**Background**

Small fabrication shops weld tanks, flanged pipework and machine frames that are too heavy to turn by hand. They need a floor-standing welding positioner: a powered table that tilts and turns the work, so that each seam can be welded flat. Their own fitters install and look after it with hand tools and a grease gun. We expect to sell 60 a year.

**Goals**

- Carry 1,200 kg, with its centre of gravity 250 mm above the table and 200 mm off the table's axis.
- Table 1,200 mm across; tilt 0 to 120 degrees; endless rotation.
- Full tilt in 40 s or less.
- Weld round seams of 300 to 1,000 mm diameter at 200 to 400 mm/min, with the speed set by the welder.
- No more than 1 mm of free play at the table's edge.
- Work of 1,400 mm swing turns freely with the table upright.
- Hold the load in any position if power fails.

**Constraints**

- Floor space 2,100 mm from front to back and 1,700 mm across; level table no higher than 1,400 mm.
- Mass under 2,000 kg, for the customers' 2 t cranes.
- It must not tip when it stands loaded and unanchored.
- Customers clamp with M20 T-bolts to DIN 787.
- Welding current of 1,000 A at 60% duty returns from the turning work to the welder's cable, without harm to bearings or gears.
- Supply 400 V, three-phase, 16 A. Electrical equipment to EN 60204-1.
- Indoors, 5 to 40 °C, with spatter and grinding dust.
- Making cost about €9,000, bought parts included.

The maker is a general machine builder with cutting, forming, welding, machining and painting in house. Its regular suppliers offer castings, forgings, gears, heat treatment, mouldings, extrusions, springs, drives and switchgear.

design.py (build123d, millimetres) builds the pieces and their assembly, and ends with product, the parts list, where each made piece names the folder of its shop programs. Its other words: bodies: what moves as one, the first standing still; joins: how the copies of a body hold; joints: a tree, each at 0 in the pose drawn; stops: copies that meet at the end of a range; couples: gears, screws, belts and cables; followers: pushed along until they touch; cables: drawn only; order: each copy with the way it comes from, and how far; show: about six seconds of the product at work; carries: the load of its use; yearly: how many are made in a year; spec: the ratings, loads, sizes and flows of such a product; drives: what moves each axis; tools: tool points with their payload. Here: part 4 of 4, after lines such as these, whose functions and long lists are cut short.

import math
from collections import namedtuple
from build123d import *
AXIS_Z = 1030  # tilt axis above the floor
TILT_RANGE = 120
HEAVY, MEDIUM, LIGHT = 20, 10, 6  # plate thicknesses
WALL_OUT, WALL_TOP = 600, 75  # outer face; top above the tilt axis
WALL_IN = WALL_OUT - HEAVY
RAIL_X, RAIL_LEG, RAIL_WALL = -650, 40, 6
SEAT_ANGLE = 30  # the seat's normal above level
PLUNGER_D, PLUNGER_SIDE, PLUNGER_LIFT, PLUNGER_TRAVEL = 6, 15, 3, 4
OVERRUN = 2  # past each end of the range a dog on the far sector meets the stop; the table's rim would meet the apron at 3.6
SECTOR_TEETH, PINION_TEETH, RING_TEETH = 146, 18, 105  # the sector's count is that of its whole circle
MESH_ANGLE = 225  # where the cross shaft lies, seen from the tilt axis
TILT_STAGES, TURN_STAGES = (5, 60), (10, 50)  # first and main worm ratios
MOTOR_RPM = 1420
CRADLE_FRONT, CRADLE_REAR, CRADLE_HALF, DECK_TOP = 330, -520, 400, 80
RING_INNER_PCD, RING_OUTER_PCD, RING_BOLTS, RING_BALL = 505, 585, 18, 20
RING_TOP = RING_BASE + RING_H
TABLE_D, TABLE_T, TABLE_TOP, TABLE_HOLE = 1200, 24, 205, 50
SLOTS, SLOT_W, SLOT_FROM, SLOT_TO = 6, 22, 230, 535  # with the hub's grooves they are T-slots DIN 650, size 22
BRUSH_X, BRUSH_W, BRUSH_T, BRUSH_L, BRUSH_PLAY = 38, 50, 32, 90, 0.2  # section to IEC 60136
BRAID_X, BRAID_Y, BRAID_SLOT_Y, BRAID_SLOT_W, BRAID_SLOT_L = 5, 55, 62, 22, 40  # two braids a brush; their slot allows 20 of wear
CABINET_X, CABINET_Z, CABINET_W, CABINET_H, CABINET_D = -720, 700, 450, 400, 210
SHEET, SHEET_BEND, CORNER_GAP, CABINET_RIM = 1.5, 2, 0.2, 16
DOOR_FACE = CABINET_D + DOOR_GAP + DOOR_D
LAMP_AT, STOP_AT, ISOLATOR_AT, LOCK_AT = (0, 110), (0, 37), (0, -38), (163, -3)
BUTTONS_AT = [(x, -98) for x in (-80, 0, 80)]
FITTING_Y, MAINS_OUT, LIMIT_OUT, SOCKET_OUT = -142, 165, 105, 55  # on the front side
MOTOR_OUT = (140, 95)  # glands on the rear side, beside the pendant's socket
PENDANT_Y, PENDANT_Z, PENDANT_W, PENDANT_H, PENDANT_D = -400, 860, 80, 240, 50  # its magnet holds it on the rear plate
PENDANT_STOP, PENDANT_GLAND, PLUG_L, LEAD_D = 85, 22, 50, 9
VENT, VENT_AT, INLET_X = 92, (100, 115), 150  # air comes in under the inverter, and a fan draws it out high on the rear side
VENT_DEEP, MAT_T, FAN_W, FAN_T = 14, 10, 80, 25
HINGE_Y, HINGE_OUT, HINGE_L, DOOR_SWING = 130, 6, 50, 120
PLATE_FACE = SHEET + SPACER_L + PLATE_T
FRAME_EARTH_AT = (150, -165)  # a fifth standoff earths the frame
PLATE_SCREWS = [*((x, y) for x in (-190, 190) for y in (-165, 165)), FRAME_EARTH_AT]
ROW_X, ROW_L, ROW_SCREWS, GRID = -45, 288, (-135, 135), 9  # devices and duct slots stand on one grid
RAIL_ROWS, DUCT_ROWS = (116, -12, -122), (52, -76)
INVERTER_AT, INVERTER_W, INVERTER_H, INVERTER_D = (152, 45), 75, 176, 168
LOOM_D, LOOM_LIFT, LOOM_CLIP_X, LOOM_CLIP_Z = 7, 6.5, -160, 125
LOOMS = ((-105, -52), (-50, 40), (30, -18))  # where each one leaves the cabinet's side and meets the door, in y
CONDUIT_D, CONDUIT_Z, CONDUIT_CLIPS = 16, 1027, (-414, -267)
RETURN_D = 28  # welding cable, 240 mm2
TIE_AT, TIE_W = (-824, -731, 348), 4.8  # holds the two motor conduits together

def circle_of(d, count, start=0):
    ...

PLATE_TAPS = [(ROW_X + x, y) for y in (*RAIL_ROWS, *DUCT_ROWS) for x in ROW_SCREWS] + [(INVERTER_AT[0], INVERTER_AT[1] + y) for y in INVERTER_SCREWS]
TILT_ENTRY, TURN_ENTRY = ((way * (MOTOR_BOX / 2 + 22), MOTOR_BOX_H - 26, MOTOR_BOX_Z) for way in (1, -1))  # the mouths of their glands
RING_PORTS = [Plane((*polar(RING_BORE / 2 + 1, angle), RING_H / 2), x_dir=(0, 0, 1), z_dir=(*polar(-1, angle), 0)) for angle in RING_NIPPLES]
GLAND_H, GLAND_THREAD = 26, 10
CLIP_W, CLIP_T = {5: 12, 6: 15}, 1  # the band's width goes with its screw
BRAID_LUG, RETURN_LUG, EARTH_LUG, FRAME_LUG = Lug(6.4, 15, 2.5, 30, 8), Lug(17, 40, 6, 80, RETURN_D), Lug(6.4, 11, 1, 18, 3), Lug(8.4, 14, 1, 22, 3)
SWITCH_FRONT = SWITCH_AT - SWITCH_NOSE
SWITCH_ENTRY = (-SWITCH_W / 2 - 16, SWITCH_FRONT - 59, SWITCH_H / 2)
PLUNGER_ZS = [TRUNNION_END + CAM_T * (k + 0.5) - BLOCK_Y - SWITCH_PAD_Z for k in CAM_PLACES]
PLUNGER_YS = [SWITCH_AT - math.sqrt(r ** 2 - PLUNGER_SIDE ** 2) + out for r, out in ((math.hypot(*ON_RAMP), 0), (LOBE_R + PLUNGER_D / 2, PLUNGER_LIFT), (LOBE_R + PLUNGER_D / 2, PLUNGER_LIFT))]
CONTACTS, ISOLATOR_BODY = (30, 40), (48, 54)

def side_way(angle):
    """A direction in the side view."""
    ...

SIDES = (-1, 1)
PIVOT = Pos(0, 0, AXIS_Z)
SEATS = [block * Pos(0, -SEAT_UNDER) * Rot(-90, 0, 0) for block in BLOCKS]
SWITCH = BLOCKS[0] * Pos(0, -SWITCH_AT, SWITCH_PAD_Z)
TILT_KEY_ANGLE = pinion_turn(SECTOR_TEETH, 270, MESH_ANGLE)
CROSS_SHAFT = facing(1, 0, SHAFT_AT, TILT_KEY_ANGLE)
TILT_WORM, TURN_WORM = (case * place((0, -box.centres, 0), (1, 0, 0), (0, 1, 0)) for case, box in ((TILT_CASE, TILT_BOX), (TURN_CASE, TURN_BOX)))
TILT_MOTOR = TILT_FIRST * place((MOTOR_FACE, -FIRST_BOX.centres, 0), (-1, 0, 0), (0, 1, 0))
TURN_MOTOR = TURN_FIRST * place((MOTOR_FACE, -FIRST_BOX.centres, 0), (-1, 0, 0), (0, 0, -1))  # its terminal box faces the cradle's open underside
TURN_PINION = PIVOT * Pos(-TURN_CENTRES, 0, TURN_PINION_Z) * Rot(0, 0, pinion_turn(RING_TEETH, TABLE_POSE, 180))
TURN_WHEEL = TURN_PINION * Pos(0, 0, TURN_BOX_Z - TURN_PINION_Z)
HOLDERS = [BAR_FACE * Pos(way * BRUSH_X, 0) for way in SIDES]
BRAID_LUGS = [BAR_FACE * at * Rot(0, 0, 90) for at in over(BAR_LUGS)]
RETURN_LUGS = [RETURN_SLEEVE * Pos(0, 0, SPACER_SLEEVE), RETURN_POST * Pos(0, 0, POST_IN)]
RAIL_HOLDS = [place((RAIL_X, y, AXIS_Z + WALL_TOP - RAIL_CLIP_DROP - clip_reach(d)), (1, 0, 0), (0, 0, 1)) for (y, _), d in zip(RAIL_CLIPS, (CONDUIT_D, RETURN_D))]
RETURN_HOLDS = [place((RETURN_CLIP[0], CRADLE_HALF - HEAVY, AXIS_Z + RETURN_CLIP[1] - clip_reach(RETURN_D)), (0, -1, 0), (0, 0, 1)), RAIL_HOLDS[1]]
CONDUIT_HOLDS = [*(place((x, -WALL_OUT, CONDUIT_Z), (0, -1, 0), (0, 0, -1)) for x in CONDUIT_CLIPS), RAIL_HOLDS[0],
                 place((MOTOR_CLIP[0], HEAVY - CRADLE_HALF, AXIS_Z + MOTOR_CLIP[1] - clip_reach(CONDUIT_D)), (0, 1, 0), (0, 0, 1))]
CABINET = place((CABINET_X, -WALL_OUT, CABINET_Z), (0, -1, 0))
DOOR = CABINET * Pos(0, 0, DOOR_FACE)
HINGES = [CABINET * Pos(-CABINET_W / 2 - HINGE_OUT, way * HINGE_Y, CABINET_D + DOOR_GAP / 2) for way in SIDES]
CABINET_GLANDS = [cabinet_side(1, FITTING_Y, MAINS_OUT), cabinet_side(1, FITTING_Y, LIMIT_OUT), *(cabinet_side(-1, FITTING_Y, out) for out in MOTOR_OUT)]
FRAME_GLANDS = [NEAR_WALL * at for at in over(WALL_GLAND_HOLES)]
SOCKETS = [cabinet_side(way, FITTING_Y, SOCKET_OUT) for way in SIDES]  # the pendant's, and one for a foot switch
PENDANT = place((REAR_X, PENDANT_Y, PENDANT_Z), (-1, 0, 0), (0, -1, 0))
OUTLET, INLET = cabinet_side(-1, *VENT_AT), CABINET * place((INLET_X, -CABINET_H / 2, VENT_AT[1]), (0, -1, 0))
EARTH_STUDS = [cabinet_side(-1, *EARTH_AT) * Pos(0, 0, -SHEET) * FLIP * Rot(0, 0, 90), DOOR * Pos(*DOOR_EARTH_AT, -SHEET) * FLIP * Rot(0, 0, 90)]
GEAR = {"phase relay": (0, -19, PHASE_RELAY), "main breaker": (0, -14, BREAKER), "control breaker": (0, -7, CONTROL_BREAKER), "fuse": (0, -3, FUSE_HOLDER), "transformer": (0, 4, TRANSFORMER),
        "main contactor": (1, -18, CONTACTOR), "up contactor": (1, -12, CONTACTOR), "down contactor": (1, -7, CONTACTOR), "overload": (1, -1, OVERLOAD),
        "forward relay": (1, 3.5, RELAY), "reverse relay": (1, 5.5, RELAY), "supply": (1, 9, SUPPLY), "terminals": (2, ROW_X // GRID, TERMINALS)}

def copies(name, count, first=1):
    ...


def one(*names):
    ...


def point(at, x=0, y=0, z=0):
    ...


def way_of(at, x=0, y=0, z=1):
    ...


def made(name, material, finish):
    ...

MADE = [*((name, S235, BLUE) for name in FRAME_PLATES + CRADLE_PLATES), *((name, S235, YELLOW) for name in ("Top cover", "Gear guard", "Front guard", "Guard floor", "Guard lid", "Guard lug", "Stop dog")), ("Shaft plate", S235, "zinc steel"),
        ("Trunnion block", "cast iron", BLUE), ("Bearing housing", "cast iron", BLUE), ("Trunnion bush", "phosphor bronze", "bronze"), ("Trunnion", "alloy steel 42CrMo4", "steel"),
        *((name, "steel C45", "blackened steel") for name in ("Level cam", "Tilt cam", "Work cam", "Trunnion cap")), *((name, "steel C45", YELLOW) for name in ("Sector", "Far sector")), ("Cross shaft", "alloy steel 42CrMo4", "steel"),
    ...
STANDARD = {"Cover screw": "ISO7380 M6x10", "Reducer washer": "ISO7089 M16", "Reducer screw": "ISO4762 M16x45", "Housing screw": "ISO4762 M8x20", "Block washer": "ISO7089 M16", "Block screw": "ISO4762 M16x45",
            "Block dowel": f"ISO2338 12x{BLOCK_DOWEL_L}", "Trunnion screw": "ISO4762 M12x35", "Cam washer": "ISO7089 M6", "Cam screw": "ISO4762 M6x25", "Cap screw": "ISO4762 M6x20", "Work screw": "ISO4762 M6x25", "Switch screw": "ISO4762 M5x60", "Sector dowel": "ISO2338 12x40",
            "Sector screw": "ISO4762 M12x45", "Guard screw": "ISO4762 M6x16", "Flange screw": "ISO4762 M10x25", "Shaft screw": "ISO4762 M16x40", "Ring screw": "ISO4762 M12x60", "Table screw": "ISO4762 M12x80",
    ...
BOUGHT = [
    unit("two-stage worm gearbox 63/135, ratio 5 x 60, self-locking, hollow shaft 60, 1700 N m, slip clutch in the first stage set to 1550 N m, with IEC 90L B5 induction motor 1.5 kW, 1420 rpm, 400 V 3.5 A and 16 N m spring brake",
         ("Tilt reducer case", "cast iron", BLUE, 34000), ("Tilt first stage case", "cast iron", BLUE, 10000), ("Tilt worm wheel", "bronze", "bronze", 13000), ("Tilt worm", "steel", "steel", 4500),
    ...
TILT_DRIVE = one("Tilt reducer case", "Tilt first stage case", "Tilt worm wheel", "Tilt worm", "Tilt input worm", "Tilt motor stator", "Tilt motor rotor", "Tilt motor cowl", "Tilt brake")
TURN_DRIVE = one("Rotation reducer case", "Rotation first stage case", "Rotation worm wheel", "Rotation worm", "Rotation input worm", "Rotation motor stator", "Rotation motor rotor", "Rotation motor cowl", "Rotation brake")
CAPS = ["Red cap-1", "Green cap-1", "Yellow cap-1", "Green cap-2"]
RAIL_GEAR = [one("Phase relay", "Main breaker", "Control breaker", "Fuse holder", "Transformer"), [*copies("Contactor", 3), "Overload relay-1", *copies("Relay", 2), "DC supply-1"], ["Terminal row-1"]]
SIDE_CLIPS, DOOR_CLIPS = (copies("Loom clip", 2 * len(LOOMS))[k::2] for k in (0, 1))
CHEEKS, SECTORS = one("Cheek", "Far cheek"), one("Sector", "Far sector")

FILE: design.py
BODIES = {
    "frame": [],
    "cradle": [*CHEEKS, *SECTORS, *one("Deck", "Cradle front", "Cradle rear", "Level cam", "Tilt cam", "Work cam", "Work washer", "Work screw", "Trunnion cap", "Gear guard", "Front guard", "Guard lid", "Slewing inner ring"),
               *one("Brush insulator", "Return bar", "Return sleeve", "Return lug", "Return stud", "Stud nut", "Return clip", "Return clip screw"), "Conduit clip-4", "Clip screw-4",
               *one("Rotation reducer case", "Rotation first stage case", "Rotation motor stator", "Rotation motor cowl", "Rotation brake", "Reducer slide", "Jack screw", "Jack nut"), *copies("Grease nipple", 2, 5),
               *(copy for name in ("Trunnion", "Cam washer", "Cam screw", "Cap screw", "Stop dog", "Guard floor", "Brush holder", "Stud spring washer") for copy in copies(name, 2)),
               *copies("Brush spring", 2), *copies("Earth brush", 2),
               *(copy for name in ("Insulating bush", "Insulator washer", "Insulator screw", "Braid lug", "Braid washer", "Braid screw", "Slide washer", "Slide screw") for copy in copies(name, 4)),
               *copies("Trunnion screw", 12), *copies("Sector dowel", 4), *copies("Sector screw", 18), *copies("Dog screw", 6), *copies("Guard lug", 4), *copies("Guard screw", 4), *copies("Flange screw", 6),
               *copies("Ring screw", RING_BOLTS), *copies("Holder screw", 8)],
    "table": [*one("Table plate", "Table hub", "Table rim", "Slewing outer ring"), *copies("Table rib", SLOTS), *copies("Table screw", RING_BOLTS)],
    "cross shaft": [*one("Cross shaft", "Wheel key", "Tilt worm wheel"), *copies("Pinion key", 2), *copies("Tilt pinion", 2), *copies("Bearing inner ring", 2)],
    "tilt worm": one("Tilt worm"), "tilt rotor": one("Tilt motor rotor", "Tilt input worm"),
    "rotation pinion": one("Rotation pinion", "Rotation key", "Rotation worm wheel", "Shaft plate", "Shaft washer", "Shaft screw"),
    "rotation worm": one("Rotation worm"), "rotation rotor": one("Rotation motor rotor", "Rotation input worm"),
    "level plunger": ["Limit plunger-1"], "tilt plunger": ["Limit plunger-2"], "work plunger": ["Limit plunger-3"],
    "door": [*one("Door", "Door seal", "Lock barrel", "Lock nut", "Stop collar", "Stop head", "Stop contacts", "Isolator plate", "Isolator knob", "Isolator body"), *copies("Hinge door half", 2),
             *copies("Button bezel", 4), *copies("Button contacts", 4), *CAPS, *DOOR_CLIPS, "Earth stud-2", "Earth lug-2", "Earth washer-2", "Earth nut-2"],
    "lock": one("Lock tongue"),
}

WALLS = one("Near wall", "Far wall")
# MAG fillet welds; the guards and the cabinet's ends and hinges are TIG welded, and its studs stud welded.
WELDS = [
    *((f"Leg side-{2 * k - n}", f"{name}-{k}") for k in (1, 2) for n in (0, 1) for name in ("Leg top", "Leg bottom", "Lifting sleeve")),
    *((f"Foot pad-{2 * k - n}", f"Leg side-{2 * k - m}") for k in (1, 2) for n in (0, 1) for m in (0, 1)),
    *((member, side) for member in copies("Cross member", 2) for side in ("Leg side-1", "Leg side-4")),
    *((wall, f"{name}-{k}") for k, wall in enumerate(WALLS, 1) for name in ("Leg top", "Lifting eye", "Block seat", "Pinion shroud")), *zip(copies("Pinion shroud", 2), copies("Shroud end", 2)),
    *((wall, plate) for wall in WALLS for plate in (*copies("Bed channel", 2), *one("Apron", "Rear plate", "Cover rail"))),
    *((f"Seat gusset-{2 * k - n}", other) for k, wall in enumerate(WALLS, 1) for n in (0, 1) for other in (wall, f"Block seat-{k}")),
    *(("Bed plate-1", channel_copy) for channel_copy in copies("Bed channel", 2)), ("Tilt stop-1", "Far wall-1"), ("Rear plate-1", "Cross member-1"), ("Apron-1", "Cross member-2"),
    *((cheek_copy, plate) for cheek_copy in CHEEKS for plate in one("Deck", "Cradle front", "Cradle rear")), *(("Deck-1", plate) for plate in one("Cradle front", "Cradle rear")),
    *(("Front guard-1", plate) for plate in (*copies("Guard lug", 2), *copies("Guard floor", 2))), *(("Gear guard-1", plate) for plate in (*copies("Guard lug", 2, 3), "Guard lid-1")),
    *(("Table plate-1", other) for other in (*one("Table hub", "Table rim"), *copies("Table rib", SLOTS))), *((rib_copy, other) for rib_copy in copies("Table rib", SLOTS) for other in one("Table hub", "Table rim")),
    *(("Cabinet-1", other) for other in (*one("Cabinet end", "Cabinet bottom"), *copies("Hinge pin half", 2), "Earth stud-1")), *(("Door-1", other) for other in (*copies("Hinge door half", 2), "Earth stud-2")),
]
PRESSES = [*((f"Trunnion bush-{2 * k - n}", f"Trunnion block-{k}") for k in (1, 2) for n in (0, 1)), *((f"Block dowel-{2 * k - n}", f"Block seat-{k}") for k in (1, 2) for n in (0, 1)),
           *((f"Sector dowel-{2 * k - n}", cheek_copy) for k, cheek_copy in enumerate(CHEEKS, 1) for n in (0, 1)), *((ring, "Cross shaft-1") for ring in copies("Bearing inner ring", 2))]
JOINS = [*([a, b, "weld"] for a, b in WELDS), *([a, b, "press"] for a, b in PRESSES), ["Door seal-1", "Door-1", "glue"], ["Pendant case-1", "Rear plate-1", "magnet"], ["Fan filter-1", "Cabinet-1", "snap"], ["Inlet filter-1", "Cabinet bottom-1", "snap"],
         *([device, f"DIN rail-{k}", "snap"] for k, row in enumerate(RAIL_GEAR, 1) for device in row), *([clamp, "DIN rail-1", "clamp"] for clamp in copies("End clamp", 2)),
         *([clip_copy, "Cabinet-1", "glue"] for clip_copy in SIDE_CLIPS), *([clip_copy, "Door-1", "glue"] for clip_copy in DOOR_CLIPS)]


def hinge(name, on, moves, at, axis=None, **more):
    return {"name": name, "type": "hinge", "on": on, "moves": moves, "at": point(at), "axis": axis or way_of(at), **more}


JOINTS = [
    hinge("tilt", "frame", "cradle", PIVOT, [0, 1, 0], range=[0, TILT_RANGE]), hinge("rotation", "cradle", "table", PIVOT * Pos(0, 0, RING_TOP)),
    hinge("cross shaft", "frame", "cross shaft", CROSS_SHAFT), hinge("tilt worm", "frame", "tilt worm", TILT_WORM), hinge("tilt rotor", "frame", "tilt rotor", TILT_MOTOR),
    hinge("rotation pinion", "cradle", "rotation pinion", TURN_WHEEL), hinge("rotation worm", "cradle", "rotation worm", TURN_WORM), hinge("rotation rotor", "cradle", "rotation rotor", TURN_MOTOR),
    *({"name": name, "type": "slide", "on": "frame", "moves": name, "at": point(SWITCH, -PLUNGER_SIDE, SWITCH_FRONT, z), "axis": way_of(SWITCH, 0, 1, 0), "range": [round(PLUNGER_YS[1] - y - pressed, 2) for pressed in (PLUNGER_TRAVEL, 0)]}
      for name, y, z in zip(("level plunger", "tilt plunger", "work plunger"), PLUNGER_YS, PLUNGER_ZS)),
    hinge("door", "frame", "door", HINGES[0], [0, 0, -1], range=[0, DOOR_SWING], holds_by="hand"),
    hinge("lock", "door", "lock", DOOR * Pos(*LOCK_AT), range=[0, 90], holds_by=["Lock tongue-1", "Lock barrel-1"]),  # at 90 the tongue lies behind the cabinet's rim
]
TILT_GEARS, TURN_GEARS = SECTOR_TEETH / PINION_TEETH, RING_TEETH / PINION_TEETH
COUPLES = [
    {"follows": "cross shaft", "drive": "tilt", "ratio": -TILT_GEARS, "between": ["Tilt pinion-1", "Sector-1"]},
    {"follows": "rotation pinion", "drive": "rotation", "ratio": -TURN_GEARS, "between": ["Rotation pinion-1", "Slewing outer ring-1"]},
    *(couple for axis, output, (first, main) in (("Tilt", "cross shaft", TILT_STAGES), ("Rotation", "rotation pinion", TURN_STAGES)) for couple in (
        {"follows": f"{axis.lower()} worm", "drive": output, "ratio": main, "between": one(f"{axis} worm", f"{axis} worm wheel"), "unit": True},
        {"follows": f"{axis.lower()} rotor", "drive": f"{axis.lower()} worm", "ratio": first, "between": one(f"{axis} input worm", f"{axis} worm"), "unit": True})),
]
# Rotation: 1420 rpm / (500 x 5.83) = 0.49 rpm at 50 Hz, 0.05 at 5 Hz. The motor's 7.4 N m x 2917 x 0.34 give 7.3 kN m, the reducer's 1100 N m allow 6.1; the load asks 2.35.
#   The inverter's torque limit is set to 6 kN m, and its slip compensation to the motor's 80 rpm. Backlash of 0.2 is 0.38 at the table's rim, and the slide takes up wear.
DRIVES = [
    {"joint": "tilt", "by": one("Tilt motor stator", "Tilt motor rotor"), "rated": 9400, "peak": 12000, "speed": round(6 * MOTOR_RPM / math.prod(TILT_STAGES) / TILT_GEARS, 2), "brake": True},
    {"joint": "rotation", "by": one("Rotation motor stator", "Rotation motor rotor"), "rated": 3900, "peak": 6000, "speed": round(6 * MOTOR_RPM / math.prod(TURN_STAGES) / TURN_GEARS, 2), "brake": True},
]

# ---------------------------------------------------------------- cables
BEND = 3.6  # least bend radius, in diameters
WORLD = Location()


def lay(body, corners, r, at=WORLD):
    """A stretch of cable that is fast to one body: straights, joined by arcs of radius r or as near to it as they leave room for."""
    points = [Vector(corner) for corner in corners]
    runs = [b - a for a, b in zip(points, points[1:])]
    ways = [run.normalized() for run in runs]
    room = [run.length / (1 if k in (0, len(runs) - 1) else 2) for k, run in enumerate(runs)]
    marks = [(points[0], ways[0])]
    for k, (corner, u, v) in enumerate(zip(points[1:], ways, ways[1:])):
        half = math.radians(u.get_angle(v)) / 2
        if half > 0.001:
            back = min(r * math.tan(half), room[k], room[k + 1])
            marks += [(corner - u * back, u), (corner + (v - u).normalized() * back * math.tan(half / 2), (u + v).normalized()), (corner + v * back, v)]
    marks.append((points[-1], ways[-1]))
    return [[body, point(at, *p), way_of(at, *u)] for k, (p, u) in enumerate(marks) if k == 0 or (p - marks[k - 1][0]).length > 0.3]


def cable(d, finish, *stretches):
    """Between two stretches it hangs free."""
    return {"d": d, "finish": finish, "through": sum(stretches, [])}


def inner_cable(d, finish, *corners, door=None):
    return cable(d, finish, lay("frame", corners, BEND * d, CABINET), *([lay("door", door, BEND * d, CABINET)] if door else []))


def terminal(name, side, pole):
    """Where a wire enters the top (1) or bottom (-1) of a device, and the lane in front of it."""
    if name == "inverter":
        return INVERTER_AT[0] + GRID * (pole - 3), INVERTER_AT[1] + side * INVERTER_H / 2, len(LANES) - 1 if side < 0 else 0
    row, column, device = GEAR[name]
    return column * GRID + (pole - (device.poles - 1) / 2) * device.pitch, RAIL_ROWS[row] + side * device.h / 2, row + (side < 0)


LANES, RISERS, WIRE_D = (172, *DUCT_ROWS), (-205, 107), 2.5  # wires run over the top row and in the ducts, and change lane at either end


def wire(number, finish, a, b):
    (x0, y0, lane0), (x1, y1, lane1) = terminal(*a), terminal(*b)
    z = PLATE_FACE + (40 if "inverter" in (a[0], b[0]) else 10 + 2.6 * (number % 11))
    run0, run1 = (LANES[lane] + 3 * (number // 11 % 7 - 3) for lane in (lane0, lane1))
    riser = min(RISERS, key=lambda x: abs(x - x0) + abs(x - x1) + 1000 * (min(abs(x - x0), abs(x - x1)) < 2 * GRID))
    if lane0 != lane1:
        way = [(x0, run0), (riser, run0), (riser, run1), (x1, run1)]
    else:
        way = [(x0, run0), (x1, run0)] if x0 != x1 else []
    return inner_cable(WIRE_D, finish, *((x, y, z) for x, y in [(x0, y0), *way, (x1, y1)]))


def phases(a, b, first=0, crossed=False, count=3):
    return [("black plastic", (*a, k), (*b, first + (count - 1 - k if crossed else k))) for k in range(count)]


def strip_top(name):
    return "terminals", TOP, TERMINAL_NAMES.index(name)


def strip_foot(name):
    """Where a core from outside the mounting plate enters its terminal; the rotation brake's goes to the inverter's relay."""
    return terminal("inverter", BOTTOM, 7)[:2] if name == "brake" else terminal("terminals", BOTTOM, TERMINAL_NAMES.index(name))[:2]


TILT_CORES, TURN_CORES = ((f"{axis} earth", *(f"{axis} {phase}" for phase in "UVW")) for axis in ("tilt", "rotation"))
SPEED_CORES, RESET_CORES = ("speed high", "speed", "speed low"), ("reset", "reset common")
TERMINAL_NAMES = (*TILT_CORES, *TURN_CORES, *SPEED_CORES, "reverse", "forward", *RESET_CORES, "minus", "plus", "coil", "stop 3", "stop 2", "hold", "up", "down", "stop 1", "up coil", "down coil",
                  "control earth", "L1", "L2", "L3", "earth")
TOP, BOTTOM = 1, -1
AUXILIARY, COIL = 3, 4  # a contactor's terminals after its three phases
PLUS, MINUS, EARTH = "#c0281e plastic", "#2a4fb0 plastic", "#7fae2a plastic"
WIRES = [
    *phases(("main breaker", BOTTOM), ("main contactor", TOP)), *phases(("main breaker", BOTTOM), ("control breaker", TOP), count=2), *phases(("main breaker", BOTTOM), ("phase relay", TOP)),
    *phases(("control breaker", BOTTOM), ("transformer", BOTTOM), count=2),
    *(("black plastic", a, b) for a, b in ((("transformer", TOP, 2), ("supply", TOP, 0)), (("transformer", TOP, 3), ("fuse", TOP, 0)), (("fuse", BOTTOM, 0), ("supply", TOP, 1)))),
    *phases(("main contactor", BOTTOM), ("inverter", BOTTOM)), *phases(("main contactor", BOTTOM), ("up contactor", TOP)), *phases(("up contactor", TOP), ("down contactor", TOP)),
    *phases(("up contactor", BOTTOM), ("down contactor", BOTTOM), crossed=True), *phases(("down contactor", BOTTOM), ("overload", TOP)),
    *(("black plastic", ("overload", BOTTOM, k), strip_top(name)) for k, name in enumerate(TILT_CORES[1:])),
    *(("black plastic", ("inverter", BOTTOM, 3 + k), strip_top(name)) for k, name in enumerate(TURN_CORES[1:])), (EARTH, ("inverter", BOTTOM, 6), strip_top("earth")),
    (PLUS, ("supply", BOTTOM, 0), strip_top("plus")), (MINUS, ("supply", BOTTOM, 2), strip_top("minus")),
    (PLUS, ("supply", BOTTOM, 0), ("phase relay", BOTTOM, 0)), (PLUS, ("phase relay", BOTTOM, 2), strip_top("stop 1")),
    (PLUS, ("main contactor", TOP, COIL), strip_top("coil")), (PLUS, ("main contactor", TOP, AUXILIARY), strip_top("hold")), (PLUS, ("main contactor", BOTTOM, AUXILIARY), ("main contactor", TOP, COIL)),
    *(link for name, other in (("up", "down"), ("down", "up"))
      for link in ((PLUS, (f"{other} contactor", TOP, AUXILIARY), strip_top(f"{name} coil")), (PLUS, (f"{other} contactor", BOTTOM, AUXILIARY), (f"{name} contactor", TOP, COIL)))),
    *((EARTH, end, strip_top("control earth")) for end in (("transformer", TOP, 2), ("supply", TOP, 2), ("supply", BOTTOM, 2))),
    *((MINUS, (f"{name} contactor", BOTTOM, COIL), ("overload", BOTTOM, 4)) for name in ("up", "down")), (MINUS, ("main contactor", BOTTOM, COIL), ("supply", BOTTOM, 2)), (MINUS, ("overload", BOTTOM, 3), ("supply", BOTTOM, 2)),
    *(link for k, (way, name) in enumerate((("forward", "forward relay"), ("reverse", "reverse relay")))
      for link in ((PLUS, (name, BOTTOM, 0), strip_top(way)), (MINUS, (name, BOTTOM, 1), ("supply", BOTTOM, 2)), (PLUS, (name, TOP, 0), ("inverter", TOP, k)), (PLUS, (name, TOP, 1), ("inverter", TOP, 5)))),
    *((PLUS, ("inverter", TOP, 2 + k), strip_top(name)) for k, name in enumerate((*SPEED_CORES, *RESET_CORES[::-1]))),
    (PLUS, ("inverter", BOTTOM, -1), strip_top("plus")),  # feeds the relay of the rotation brake
]
FIELD_Y, FIELD_Z, SIDE_X, LOOM_Z = -182, PLATE_FACE + 22, SHEET + LOOM_LIFT - CABINET_W / 2, DOOR_FACE - 28  # lanes under the terminals, on the side and on the door


LOOM_LANE, LOOM_LEVEL, CORE_TURN = FIELD_Y - 7, FIELD_Z - 8, CABINET_W / 2 - 26


def field_cores(way, out, names, lane, inset=0):
    """The cores of one cable, from a gland or socket in the cabinet's rear (-1) or front (1) side, each to its terminal."""
    cores = []
    for k, (name, (dy, dz)) in enumerate(zip(names, circle_of(len(names), len(names)))):
        (x, edge), y, z = strip_foot(name), FIELD_Y + 3 * (lane + k // 7), FIELD_Z - 2 + 2.6 * (k % 7)
        cores.append(inner_cable(WIRE_D, EARTH if "earth" in name else "black plastic", (way * (CABINET_W / 2 - inset), FITTING_Y + dy, out + dz), (way * CORE_TURN, FITTING_Y + dy, out + dz),
                                 (way * CORE_TURN, y, z), (x, y, z), (x, edge, z)))
    return cores


def door_loom(number, start, end):
    """From the mounting plate, up the cabinet's side and in a bow round the hinges, to a switch on the door."""
    (side_y, door_y), on_door, bow = LOOMS[number], DOOR_FACE - SHEET - LOOM_LIFT, LOOM_CLIP_Z + 35
    return inner_cable(LOOM_D, "grey plastic", *start, (SIDE_X, side_y, start[-1][2]), (SIDE_X, side_y, bow), (-150, side_y, bow),
                       door=[(-150, door_y, on_door - 52), (-196, door_y, on_door - 52), (-196, door_y, on_door), (-135, door_y, on_door), (-80, end[1], LOOM_Z), (*end, LOOM_Z)])


def door_lead(*corners):
    return cable(4, "grey plastic", lay("door", [(x, y, LOOM_Z) for x, y in corners], BEND * 4, CABINET))


def from_terminals(name, z):
    x, edge = strip_foot(name)
    return [(x, edge, LOOM_LEVEL), (x, LOOM_LANE, LOOM_LEVEL), (SIDE_X, LOOM_LANE, z)]


def loom_core(name):
    """It leaves the door's loom under its terminal."""
    x, edge = strip_foot(name)
    return inner_cable(WIRE_D, "black plastic", (x, LOOM_LANE, LOOM_LEVEL), (x, edge, LOOM_LEVEL))


def motor_conduit(gland, side, wall_gland, *inside):
    """From the cabinet's rear side, in a loop under it, through the wall."""
    (_, y, z), (x, _, wall_z), (tie_x, tie_y, tie_z) = point(gland), point(wall_gland), TIE_AT
    lane = tie_y + side * (CONDUIT_D + 1) / 2
    return [*lay("frame", [point(gland), point(gland, z=GLAND_H)], 0), *lay("frame", [point(gland, z=GLAND_H + 1), (-1042, y, z), (-1042, lane, tie_z), (tie_x, lane, tie_z)], 200),
            *lay("frame", [(tie_x + 4, lane, tie_z), (tie_x + 35, lane, tie_z), (x, lane, wall_z), point(wall_gland, z=GLAND_H + 1)], 200), *lay("frame", [point(wall_gland, z=GLAND_H), *inside], BEND * CONDUIT_D)]


def along_rail(hold, d, from_y, loop):
    """Through a clip on the cover rail, and down into the loop."""
    x, _, z = point(hold, z=d / 2 + CLIP_T + 0.2)
    y = math.copysign(LOOP_Y, from_y)
    return [(x, from_y, z), (x, y, z), *((x + forward, y, z - down) for forward, down in loop)]


def entry(at, x, y, z, out):
    """A point on the axis of a motor's or switch's gland."""
    return point(at, x + out * math.copysign(1, x), y, z)


LIMIT_Y, RETURN_Y = -WALL_OUT - CONDUIT_D / 2 - CLIP_T - 0.2, CRADLE_HALF - HEAVY - RETURN_D / 2 - CLIP_T - 0.2
RETURN_Z, RETURN_BARREL = point(RETURN_HOLDS[0])[2], RETURN_D / 2 + 1.5
LOOP_Y, LOOP_Z = 335, 860  # the loops to the cradle hang just inside its cheeks, and pass under its rear
MOTOR_LOOP, RETURN_LOOP = ((10, 270), (30, 320)), ((10, 110),)  # corners, forward and down from the rail's clips; each loop is still slack at full tilt
RISER_Y = WALL_IN - 20  # the return cable reaches its clip from the far wall, so that its loop bows away from the sector's teeth
STRAP_BOW = (55, -30, 45)  # the far corner of the door's earth strap, from its stud: slack for the whole swing
BRAID_D = BRAID_LUG.wire
FAN_LEAD = (VENT_DEEP + FAN_T / 2 - CABINET_W / 2, VENT_AT[0] - FAN_W / 2, VENT_AT[1])
MOTOR_CLIP_AT = point(CONDUIT_HOLDS[3], z=CONDUIT_D / 2 + CLIP_T + 0.2)
PENDANT_TAIL = point(PENDANT, 0, -PENDANT_H / 2, PENDANT_D / 2)
# Supply rails
#   400 V, 3 phases and earth, 9 A: the installer's cable comes in by the outer front gland; terminals, isolator on the door, main breaker D10, main contactor. Wires are 1.5 mm2.
#   230 V, 0.43 A, one side earthed: control breaker D0.5 for the transformer's 0.25 A, and a 0.5 A fuse in its live output; it feeds only the 24 V supply.
#   24 V DC, limited to 2.5 A, minus earthed: contactor coils (3 x 0.2 A), rotation brake (1.25 A), relays, lamps, fan, limit switch and pendant.
#   Welding return, 1000 A at 60% duty (775 A rms): table hub, two brushes (24 A/cm2 rms), four braids of 35 mm2, return bar, sleeve, a 240 mm2 cable, the post in the rear plate.
#     Sleeve and post carry 0.8 A/mm2 on their faces. All of it stands on insulators, so that bearings and teeth are no second way. The welder's lead goes on that post only.
# Loads and inputs
#   Tilt motor, 1.5 kW, 3.5 A (20 A at start): up and down contactors, each coil fed through the other's NC contact, and the overload relay; 4 x 1.5 mm2 in the first motor conduit.
#   Tilt brake, 0.2 A: rectifier in the motor's terminal box, on the same cable; it lets go only while the motor is live.
#   Rotation motor, 1.1 kW, 2.7 A: inverter (3.7 A), set going by the forward and reverse relays; screened 4 x 1.5 mm2 in the second motor conduit. Both motors turn their own fans.
#   Rotation brake, 1.25 A at 24 V: through the inverter's relay, which lets it go only while the motor runs; a screened pair of 0.75 mm2 in the motor's cable.
#   Limit switch, 7 x 0.75 mm2 in the conduit on the near wall: each plunger's first contact lies in the coil of one tilt contactor (up to up coil, down to down coil).
#     Its second opens 1 degree later, in the stop chain. The work plunger's contacts lie in series with the tilt plunger's, inside the switch. There is no encoder: speed is set by frequency.
#   Stop chain: plus, phase relay, stop 1, the door's emergency stop and off button, stop 2, the pendant's emergency stop, stop 3, the three final limits, hold, the main contactor's own contact and coil.
#     It cuts both drives and sets both brakes. The on button joins stop 3 to coil; held down, it lets the table be tilted back off a final limit.
#   Door loom, 12 x 0.5 mm2: emergency stop and the lit buttons for power off (red), power on, inverter reset (yellow) and jogging the table.
#   Pendant, on 11 of the rear socket's 12 pins: tilt while held, rotation, speed, stop. Its 5 m lead is drawn short
#   Foot switch, an accessory: the front socket joins plus to forward; the machine runs with it empty.
#   Fan, 0.1 A: a twin lead from the 24 V terminals. Air (5 W/K) and walls (4 W/K) carry off the cabinet's 90 W at 10 K above the room.
#   Earth: from the terminals to the cabinet's stud, a strap to the door's stud, the frame's own standoff, the inverter, the limit switch, and a core to each motor, which earths the cradle too.
# The fan's lead and the isolator's two cables are each drawn to one of their terminals
CABLES = [
    cable(CONDUIT_D, "black rubber", lay("frame", [point(CABINET_GLANDS[1]), point(CABINET_GLANDS[1], z=GLAND_H)], 0),
          lay("frame", [point(CABINET_GLANDS[1], z=GLAND_H + 1), point(CABINET_GLANDS[1], z=115), (-366, -630, 715), (-474, -612, 895), (-476, LIMIT_Y, CONDUIT_Z), (CONDUIT_CLIPS[0] - 2, LIMIT_Y, CONDUIT_Z)], 300),
          lay("frame", [(CONDUIT_CLIPS[1], LIMIT_Y, CONDUIT_Z), (-245, LIMIT_Y, CONDUIT_Z), entry(SWITCH, *SWITCH_ENTRY, 42), entry(SWITCH, *SWITCH_ENTRY, -14)], 60)),
    cable(CONDUIT_D, "black rubber", motor_conduit(CABINET_GLANDS[2], -1, FRAME_GLANDS[0], point(FRAME_GLANDS[0], z=-100), entry(TILT_MOTOR, *TILT_ENTRY, 99), entry(TILT_MOTOR, *TILT_ENTRY, -18))),
    cable(CONDUIT_D, "black rubber", motor_conduit(CABINET_GLANDS[3], 1, FRAME_GLANDS[1], point(FRAME_GLANDS[1], z=-80), *along_rail(RAIL_HOLDS[0], CONDUIT_D, 80 - WALL_OUT, MOTOR_LOOP)),
          lay("cradle", [(MOTOR_CLIP_AT[0] - 15, *MOTOR_CLIP_AT[1:]), (entry(TURN_MOTOR, *TURN_ENTRY, 0)[0], *MOTOR_CLIP_AT[1:]), entry(TURN_MOTOR, *TURN_ENTRY, 12), entry(TURN_MOTOR, *TURN_ENTRY, -18)], BEND * CONDUIT_D)),
    cable(LEAD_D, "black rubber", lay("frame", [point(SOCKETS[0], z=30), point(SOCKETS[0], z=PLUG_L + 40), (*PENDANT_TAIL[:2], point(SOCKETS[0])[2]), PENDANT_TAIL], BEND * LEAD_D)),
    cable(RETURN_D, "black rubber", lay("frame", [point(RETURN_LUGS[1], 52, 0, RETURN_BARREL), point(RETURN_LUGS[1], 240, 0, RETURN_BARREL), (RAIL_X + RETURN_BARREL, RISER_Y, LOOP_Z), *along_rail(RAIL_HOLDS[1], RETURN_D, RISER_Y, RETURN_LOOP)], BEND * RETURN_D),
          lay("cradle", [(-190, LOOP_Y, LOOP_Z - 20), (-95, LOOP_Y, LOOP_Z - 20), (-35, RETURN_Y, RETURN_Z), (point(RETURN_LUGS[0], z=RETURN_BARREL)[0], RETURN_Y, RETURN_Z),
                         point(RETURN_LUGS[0], 130, 0, RETURN_BARREL), point(RETURN_LUGS[0], 52, 0, RETURN_BARREL)], BEND * RETURN_D)),
    *(cable(BRAID_D, "copper", lay("cradle", [point(lug_at, 19, 0, BRAID_D / 2 + 1.5), point(lug_at, 50, 0, BRAID_D / 2 + 1.5), point(holder_at, x, -14, 68), point(holder_at, x, BRAID_Y, 68), point(holder_at, x, BRAID_Y, BRUSH_T)], BEND * BRAID_D))
      for lug_at, (holder_at, x) in zip(BRAID_LUGS, ((at, way * BRAID_X) for at in HOLDERS for way in SIDES))),
    inner_cable(4, "grey plastic", FAN_LEAD, (FAN_LEAD[0], DUCT_ROWS[1], FAN_LEAD[2]), (FAN_LEAD[0], DUCT_ROWS[1], FIELD_Z + 6), (terminal(*strip_top("plus"))[0], DUCT_ROWS[1], FIELD_Z + 6), (*terminal(*strip_top("plus"))[:2], FIELD_Z + 6)),
    inner_cable(3, EARTH, (FRAME_EARTH_AT[0] - 15, FRAME_EARTH_AT[1], PLATE_FACE + 3), (FRAME_EARTH_AT[0] - 35, FRAME_EARTH_AT[1], PLATE_FACE + 3), (strip_foot("earth")[0], FRAME_EARTH_AT[1], PLATE_FACE + 12),
                (*strip_foot("earth"), PLATE_FACE + 12)),
    *field_cores(-1, MOTOR_OUT[0], TILT_CORES, 0), *field_cores(-1, MOTOR_OUT[1], (*TURN_CORES, "brake", "minus"), 4),
    *field_cores(1, LIMIT_OUT, ("stop 3", "hold", "up", "down", "up coil", "down coil", "control earth"), 1), *field_cores(1, SOCKET_OUT, ("plus", "forward"), 0, 12),
    *field_cores(-1, SOCKET_OUT, (*SPEED_CORES, "reverse", "forward", "minus", "plus", "stop 3", "stop 2", "up", "down"), 2, 12),
    door_loom(0, from_terminals("L2", 22), (-ISOLATOR_BODY[0] / 2, ISOLATOR_AT[1] - 12)),
    door_loom(2, [(*terminal("main breaker", TOP, 1)[:2], 45), (terminal("main breaker", TOP, 1)[0], 186, 45), (SIDE_X, 186, 45)], (-ISOLATOR_BODY[0] / 2, ISOLATOR_AT[1] + 12)),
    door_loom(1, from_terminals("stop 1", LOOM_LEVEL), (-CONTACTS[0] / 2, STOP_AT[1])), *(loom_core(name) for name in ("forward", *RESET_CORES, "minus", "plus", "coil", "stop 3", "stop 2")),
    door_lead((0, STOP_AT[1] + CONTACTS[1] / 2), (0, LAMP_AT[1] - CONTACTS[1] / 2)),
    door_lead((CONTACTS[0] / 2, STOP_AT[1]), (BUTTONS_AT[2][0], STOP_AT[1]), (BUTTONS_AT[2][0], BUTTONS_AT[2][1] + CONTACTS[1] / 2)),
    *(door_lead((a[0] + CONTACTS[0] / 2, a[1]), (b[0] - CONTACTS[0] / 2, b[1])) for a, b in zip(BUTTONS_AT, BUTTONS_AT[1:])),
    cable(3, EARTH, lay("frame", [point(EARTH_STUDS[0], 12, 0, 4), point(EARTH_STUDS[0], 24, 0, 4)], 0),
          lay("door", [point(EARTH_STUDS[1], *corner) for corner in ((24, *STRAP_BOW[1:]), STRAP_BOW, (STRAP_BOW[0], 0, 4), (12, 0, 4))], BEND * 3)),
    cable(3, EARTH, lay("frame", [point(EARTH_STUDS[0], 12, 0, 4), point(EARTH_STUDS[0], 60, 0, 4), point(CABINET, -215, DUCT_ROWS[1], 120), point(CABINET, -215, DUCT_ROWS[1], 45),
                                  point(CABINET, terminal(*strip_top("tilt earth"))[0], DUCT_ROWS[1], 45), point(CABINET, *terminal(*strip_top("tilt earth"))[:2], 45)], BEND * 3)),
    *(wire(number, *link) for number, link in enumerate(WIRES)),
]


def put(names, way=None, travel=0):
    return {"put": [names] if isinstance(names, str) else names, **({"from": list(way), "travel": travel} if way else {})}


def group(name, *steps):
    return {"group": name, "steps": list(steps)}


ABOVE, BELOW, NEAR, FAR, FRONT, REAR = (0, 0, 1), (0, 0, -1), (0, -1, 0), (0, 1, 0), (1, 0, 0), (-1, 0, 0)
OFF_SEAT = way_of(SEATS[0])
PAIRS = ((1, NEAR, FAR), (2, FAR, NEAR))  # each side's number, and its ways out and in
ORDER = [
    group("near leg", put("Leg bottom-1"), put("Leg side-1", FAR, 20), put("Leg top-1", ABOVE, 160), put("Leg side-2", NEAR, 20), put("Lifting sleeve-1", NEAR, 160), put(copies("Foot pad", 2), BELOW, 20)),
    group("far leg", put("Leg bottom-2"), put("Leg side-3", FAR, 20), put("Leg top-2", ABOVE, 160), put("Leg side-4", NEAR, 20), put("Lifting sleeve-2", FAR, 160), put(copies("Foot pad", 2, 3), BELOW, 20)),
    put("@near leg"), put(copies("Cross member", 2), FAR, 20), put("@far leg", FAR, 20), put(WALLS, ABOVE, 20),
    put(copies("Bed channel", 2), ABOVE, 800), put("Bed plate-1", ABOVE, 700), put("Rear plate-1", REAR, 60), put("Apron-1", side_way(SEAT_ANGLE), 1200), put("Cover rail-1", ABOVE, 50),
    put(copies("Block seat", 2), OFF_SEAT, 40), put(copies("Seat gusset", 2), FAR, 130), put(copies("Seat gusset", 2, 3), NEAR, 130), put("Tilt stop-1", NEAR, 20), put("Lifting eye-1", NEAR, 20), put("Lifting eye-2", FAR, 20),
    *({"put": [f"{name}-{k}"], "path": [[0, 250 * inward[1], 0], [0, 0, 600]]} for k, _, inward in PAIRS for name in ("Pinion shroud", "Shroud end")),
    # tilt drive; the reducer is shimmed and tightened once the shaft lies in its bearings
    put(copies("Reducer shim", 4), ABOVE, 20), {"put": TILT_DRIVE, "path": [[0, 0, 150], [60, 0, 0], [0, 0, 600]]},
    *(group(f"housing {k}", put(f"Bearing housing-{k}"), put(f"Grease tube-{k}", inward, 165)) for k, _, inward in PAIRS),
    group("shaft", put("Cross shaft-1"), put(["Wheel key-1", *copies("Pinion key", 2)], side_way(TILT_KEY_ANGLE), 15)), put("@shaft", FAR, 1120),
    *(step for k, out, _ in PAIRS for step in (put(f"Tilt pinion-{k}", out, 220), put([f"Bearing inner ring-{k}", f"Bearing outer ring-{k}", f"Bearing seal-{k}"], out, 140), put(f"@housing {k}", out, 140),
                                               put(copies("Housing screw", 6, 6 * k - 5), out, 30), put(f"Grease nipple-{k}", out, 10))),
    put(copies("Reducer washer", 4), ABOVE, 20), put(copies("Reducer screw", 4), ABOVE, 50),
    group("post", put("Stud insulator-1"), put("Return post-1", FRONT, 45), put(copies("Post screw", 2), FRONT, 25), put("Return lug-2", FRONT, 10), put("Stud spring washer-3", FRONT, 10), put("Post bolt-1", FRONT, 40)),
    {"put": ["@post"], "path": [[80, 0, 0], [0, 0, 600]]}, put(copies("Stud plate screw", 2), REAR, 25), put("Stud spring washer-4", REAR, 10), put("Post bolt-2", REAR, 40),
    put(["Conduit clip-3", "Return clip-2"], FRONT, 700), put(["Clip screw-3", "Return clip screw-2"], FRONT, 700),
    # cradle
    *(group(f"block {k}", put(f"Trunnion block-{k}"), put(f"Trunnion bush-{2 * k - 1}", out, 65), put(f"Trunnion bush-{2 * k}", inward, 65), put(f"Grease nipple-{k + 2}", OFF_SEAT, 12)) for k, out, inward in PAIRS),
    group("front guard", put("Front guard-1"), put([*copies("Guard lug", 2), *copies("Guard floor", 2)], BELOW, 10)),
    group("rear guard", put("Gear guard-1"), put(copies("Guard lug", 2, 3), BELOW, 10), put("Guard lid-1", ABOVE, 10)),
    # Spring and brush are laid into the holder's open back, with the braids through its slot, whose end keeps the brush in until the table is on.
    *(group(f"brush {k}", put(f"Brush holder-{k}"), put(f"Brush spring-{k}", REAR, 40), put(f"Earth brush-{k}", REAR, 40)) for k in (1, 2)),
    group("pinion shaft", put("Rotation pinion-1"), put("Rotation key-1", way_of(TURN_PINION, 1, 0, 0), 12)),
    group("rotation drive", put(TURN_DRIVE), put("Reducer slide-1", ABOVE, 10), put(copies("Flange screw", 6), ABOVE, 30), put("@pinion shaft", ABOVE, 220),
          put("Shaft plate-1", BELOW, 10), put("Shaft washer-1", BELOW, 10), put("Shaft screw-1", BELOW, 45)),
    group("cradle", put("Deck-1"), put(one("Cradle front", "Cradle rear"), BELOW, 20), put(CHEEKS[0], NEAR, 20), put(CHEEKS[1], FAR, 20),
          *(step for k, out, inward in PAIRS for step in (put(f"Trunnion-{k}", out, 20), put(copies("Trunnion screw", 6, 6 * k - 5), inward, 45), put(copies("Sector dowel", 2, 2 * k - 1), out, 25),
                                                          put(SECTORS[k - 1], out, 240), put(copies("Sector screw", 9, 9 * k - 8), out, 50))),
          put(copies("Stop dog", 2), FAR, 10), put(copies("Dog screw", 6), FAR, 30),
          *({"put": [copy], "path": [[0, way * 60, 0], [0, 0, -200]]} for way, pair in ((-1, one("Return clip", "Return clip screw")), (1, ["Conduit clip-4", "Clip screw-4"])) for copy in pair),
          put(one("Slewing inner ring", "Slewing outer ring"), ABOVE, 60), put(copies("Ring screw", RING_BOLTS), ABOVE, 75),
          *({"put": [f"Grease nipple-{k}"], "path": [way_of(port.location, z=20), [0, 0, 60]]} for k, port in enumerate(RING_PORTS, 5)),
          # the drive comes and goes from below, with ring and table in place; the jack screw sets 0.2 of backlash at the ring's highest tooth, and the slide is tightened
          put("@rotation drive", BELOW, 560), put(copies("Slide washer", 4), BELOW, 300), put(copies("Slide screw", 4), BELOW, 300), put("Jack nut-1", REAR, 10), put("Jack screw-1", REAR, 45),
          put("Brush insulator-1", FRONT, 20), put("Return bar-1", FRONT, 20), *(put(copies(name, 4), FRONT, 30) for name in ("Insulating bush", "Insulator washer", "Insulator screw")),
          *(step for k in (1, 2) for step in (put(f"@brush {k}", FRONT, 20), put(copies("Holder screw", 4, 4 * k - 3), FRONT, 45))),
          put("Stud spring washer-1", FRONT, 10), put("Return stud-1", FRONT, 75), *(put(copies(f"Braid {name}", 4), FRONT, 20) for name in ("lug", "washer", "screw")),
          *({"put": [copy], "path": [[-100, 0, 0], [0, 0, -250]]} for copy in (*one("Return sleeve", "Return lug"), "Stud spring washer-2", "Stud nut-1")),
          put("@front guard", FRONT, 400), put("@rear guard", REAR, 700), put(copies("Guard screw", 4), ABOVE, 60), put("@block 1", NEAR, 195), put("@block 2", FAR, 195)),
    # Each block is shimmed until its mesh has 0.2 of backlash and the cradle swings freely, and slid along its seat until both pinions bear alike; then it is tightened and dowelled.
    put(copies("Block shim", 8), OFF_SEAT, 10), put("@cradle", side_way(MESH_ANGLE - 180), 700), put(copies("Block washer", 8), OFF_SEAT, 20), put(copies("Block screw", 8), OFF_SEAT, 50), put(copies("Block dowel", 4), OFF_SEAT, 55),
    put("Level cam-1", NEAR, 20), put("Tilt cam-1", NEAR, 20), put(copies("Cam washer", 2), NEAR, 10), put(copies("Cam screw", 2), NEAR, 30), put("Work cam-1", NEAR, 30), put("Work washer-1", NEAR, 10), put("Work screw-1", NEAR, 30), put("Trunnion cap-1", FAR, 20), put(copies("Cap screw", 2), FAR, 25),
    put([*one("Limit switch", "Limit switch lid"), *copies("Limit plunger", 3)], side_way(180 + SEAT_ANGLE), 30), put(copies("Switch screw", 2), NEAR, 65),
    put("Top cover-1", ABOVE, 20), put(copies("Cover screw", 6), ABOVE, 15),
    # table
    group("table", put("Table plate-1"), put(one("Table hub", "Table rim"), BELOW, 20), put(copies("Table rib", SLOTS), BELOW, 60)), put("@table", ABOVE, 80), put(copies("Table screw", RING_BOLTS), ABOVE, 85),
    # cabinet
    put(copies("Gland", 2, 4), NEAR, 15), put(copies("Conduit clip", 2), NEAR, 10), put(copies("Clip screw", 2), NEAR, 15),
    group("panel", put("Mounting plate-1"), put([*copies("DIN rail", 3), *copies("Duct", 2), "Inverter-1"], NEAR, 10), put(copies("Panel screw", len(PLATE_TAPS)), NEAR, 50),
          put("End clamp-1", REAR, 220), {"put": ["End clamp-2"], "path": [[26, 0, 0], [0, -180, 0]]}, put(sum(RAIL_GEAR, []), NEAR, 50)),
    group("door", put("Door-1"), put(copies("Hinge door half", 2), REAR, 10), put("Earth stud-2", FAR, 20), put("Door seal-1", FAR, 25),
          *(put([f"Button bezel-{k}", cap_copy], NEAR, 20) for k, cap_copy in enumerate(CAPS, 1)), put(one("Stop collar", "Stop head"), NEAR, 20), put(one("Isolator plate", "Isolator knob"), NEAR, 20),
          put([*copies("Button contacts", 4), *one("Stop contacts", "Isolator body")], FAR, 20), put("Lock barrel-1", NEAR, 25), put("Lock nut-1", FAR, 25), put("Lock tongue-1", FAR, 30),
          *(put(f"Earth {name}-2", FAR, 15) for name in ("lug", "washer", "nut")), put(DOOR_CLIPS, FAR, 30)),

    group("cabinet", put("Cabinet-1"), put("Cabinet end-1", ABOVE, 30), put("Cabinet bottom-1", BELOW, 30), put(copies("Hinge pin half", 2), REAR, 10), put("Earth stud-1", FRONT, 20), put(one("Mains gland", "Gland", "Pedal socket"), FRONT, 15), {"put": [*copies("Gland nut", 2), "Socket nut-2"], "path": [[-45, 0, 0], [0, -220, 0]]},
          put([*copies("Gland", 2, 2), "Pendant socket-1"], REAR, 15), {"put": [*copies("Gland nut", 2, 3), "Socket nut-1"], "path": [[45, 0, 0], [0, -220, 0]]}, {"put": SIDE_CLIPS, "path": [[30, 0, 0], [0, -120, 0]]}),
    put("@cabinet", NEAR, 60), put(copies("Plate standoff", len(PLATE_SCREWS)), NEAR, 240), put("@panel", NEAR, 220), *(put(copy, NEAR, 220) for copy in one("Frame lug", "Frame washer")), put(copies("Cabinet screw", len(PLATE_SCREWS)), NEAR, 220),
    *({"put": [copy], "path": [[25, 0, 0], [0, -80, 0]]} for copy in one("Earth lug", "Earth washer", "Earth nut")), put(one("Fan filter", "Fan mat", "Fan"), REAR, 50), put(one("Inlet filter", "Inlet mat"), BELOW, 20),
    {"put": ["@door"], "turn": {"at": point(HINGES[0]), "axis": BELOW, "angle": 90}, "path": [[0, 0, HINGE_L / 2 + 2], [0, -80, 0]]},  # it drops onto the pins of its hinges, and is swung shut
    {"put": ["Cable tie-1"], "in_place": "tied"}, put(one("Pendant case", "Pendant stop"), REAR, 10), put("Pendant plug-1", REAR, 15),
]

product = {
    "name": "Two-axis welding positioner, 1200 kg",
    "yearly": 60,
    "pieces": {name: entry for entries in (*(made(*piece) for piece in MADE), *BOUGHT, {name: {"bought": size, "finish": "steel" if "dowel" in name else "zinc steel"} for name, size in STANDARD.items()}) for name, entry in entries.items()},
    "bodies": BODIES,
    "joins": JOINS,
    "joints": JOINTS,
    "stops": [{"joint": "door", "at": DOOR_SWING, "between": ["Hinge door half-1", "Hinge pin half-1"]},
              *({"joint": "tilt", "at": at, "between": [f"Stop dog-{k}", "Tilt stop-1"]} for k, at in ((1, -OVERRUN), (2, TILT_RANGE + OVERRUN)))],
    "couples": COUPLES,
    "followers": [{"joint": "level plunger", "between": ["Limit plunger-1", "Level cam-1"], "toward": 1}, {"joint": "tilt plunger", "between": ["Limit plunger-2", "Tilt cam-1"], "toward": 1},
                  {"joint": "work plunger", "between": ["Limit plunger-3", "Work cam-1"], "toward": 1}],
    "drives": DRIVES,
    "tools": [{"on": "Table plate-1", "at": [200, 0, AXIS_Z + TABLE_TOP + 250], "payload_kg": 1200}],  # the work's centre of gravity: 250 above the table, 200 off its axis
    "carries": [{"on": ["Table plate-1"], "newtons": 11800}],
    "cables": CABLES,
    "order": ORDER,
    "show": [{"move": {"tilt": 45, "rotation": 60}, "seconds": 1.5}, {"move": {"tilt": 90, "rotation": 180}, "seconds": 1.5}, {"move": {"tilt": TILT_RANGE, "rotation": 270}, "seconds": 1}, {"move": {"tilt": 0, "rotation": 360}, "seconds": 2}],
    "spec": {"grams": 1600000, "volts": 400, "watts": 2600,
             "loads": [{"joint": "tilt", "newton_metres": 6200}, {"joint": "rotation", "newton_metres": 2350}],
             "flows": [{"of": "air", "bar": 0, "in": point(INLET, z=-VENT_DEEP - 5), "out": point(OUTLET, z=-VENT_DEEP - FAN_T - 5), "bore": 30}]},  # through the cabinet, from mat to fan
}
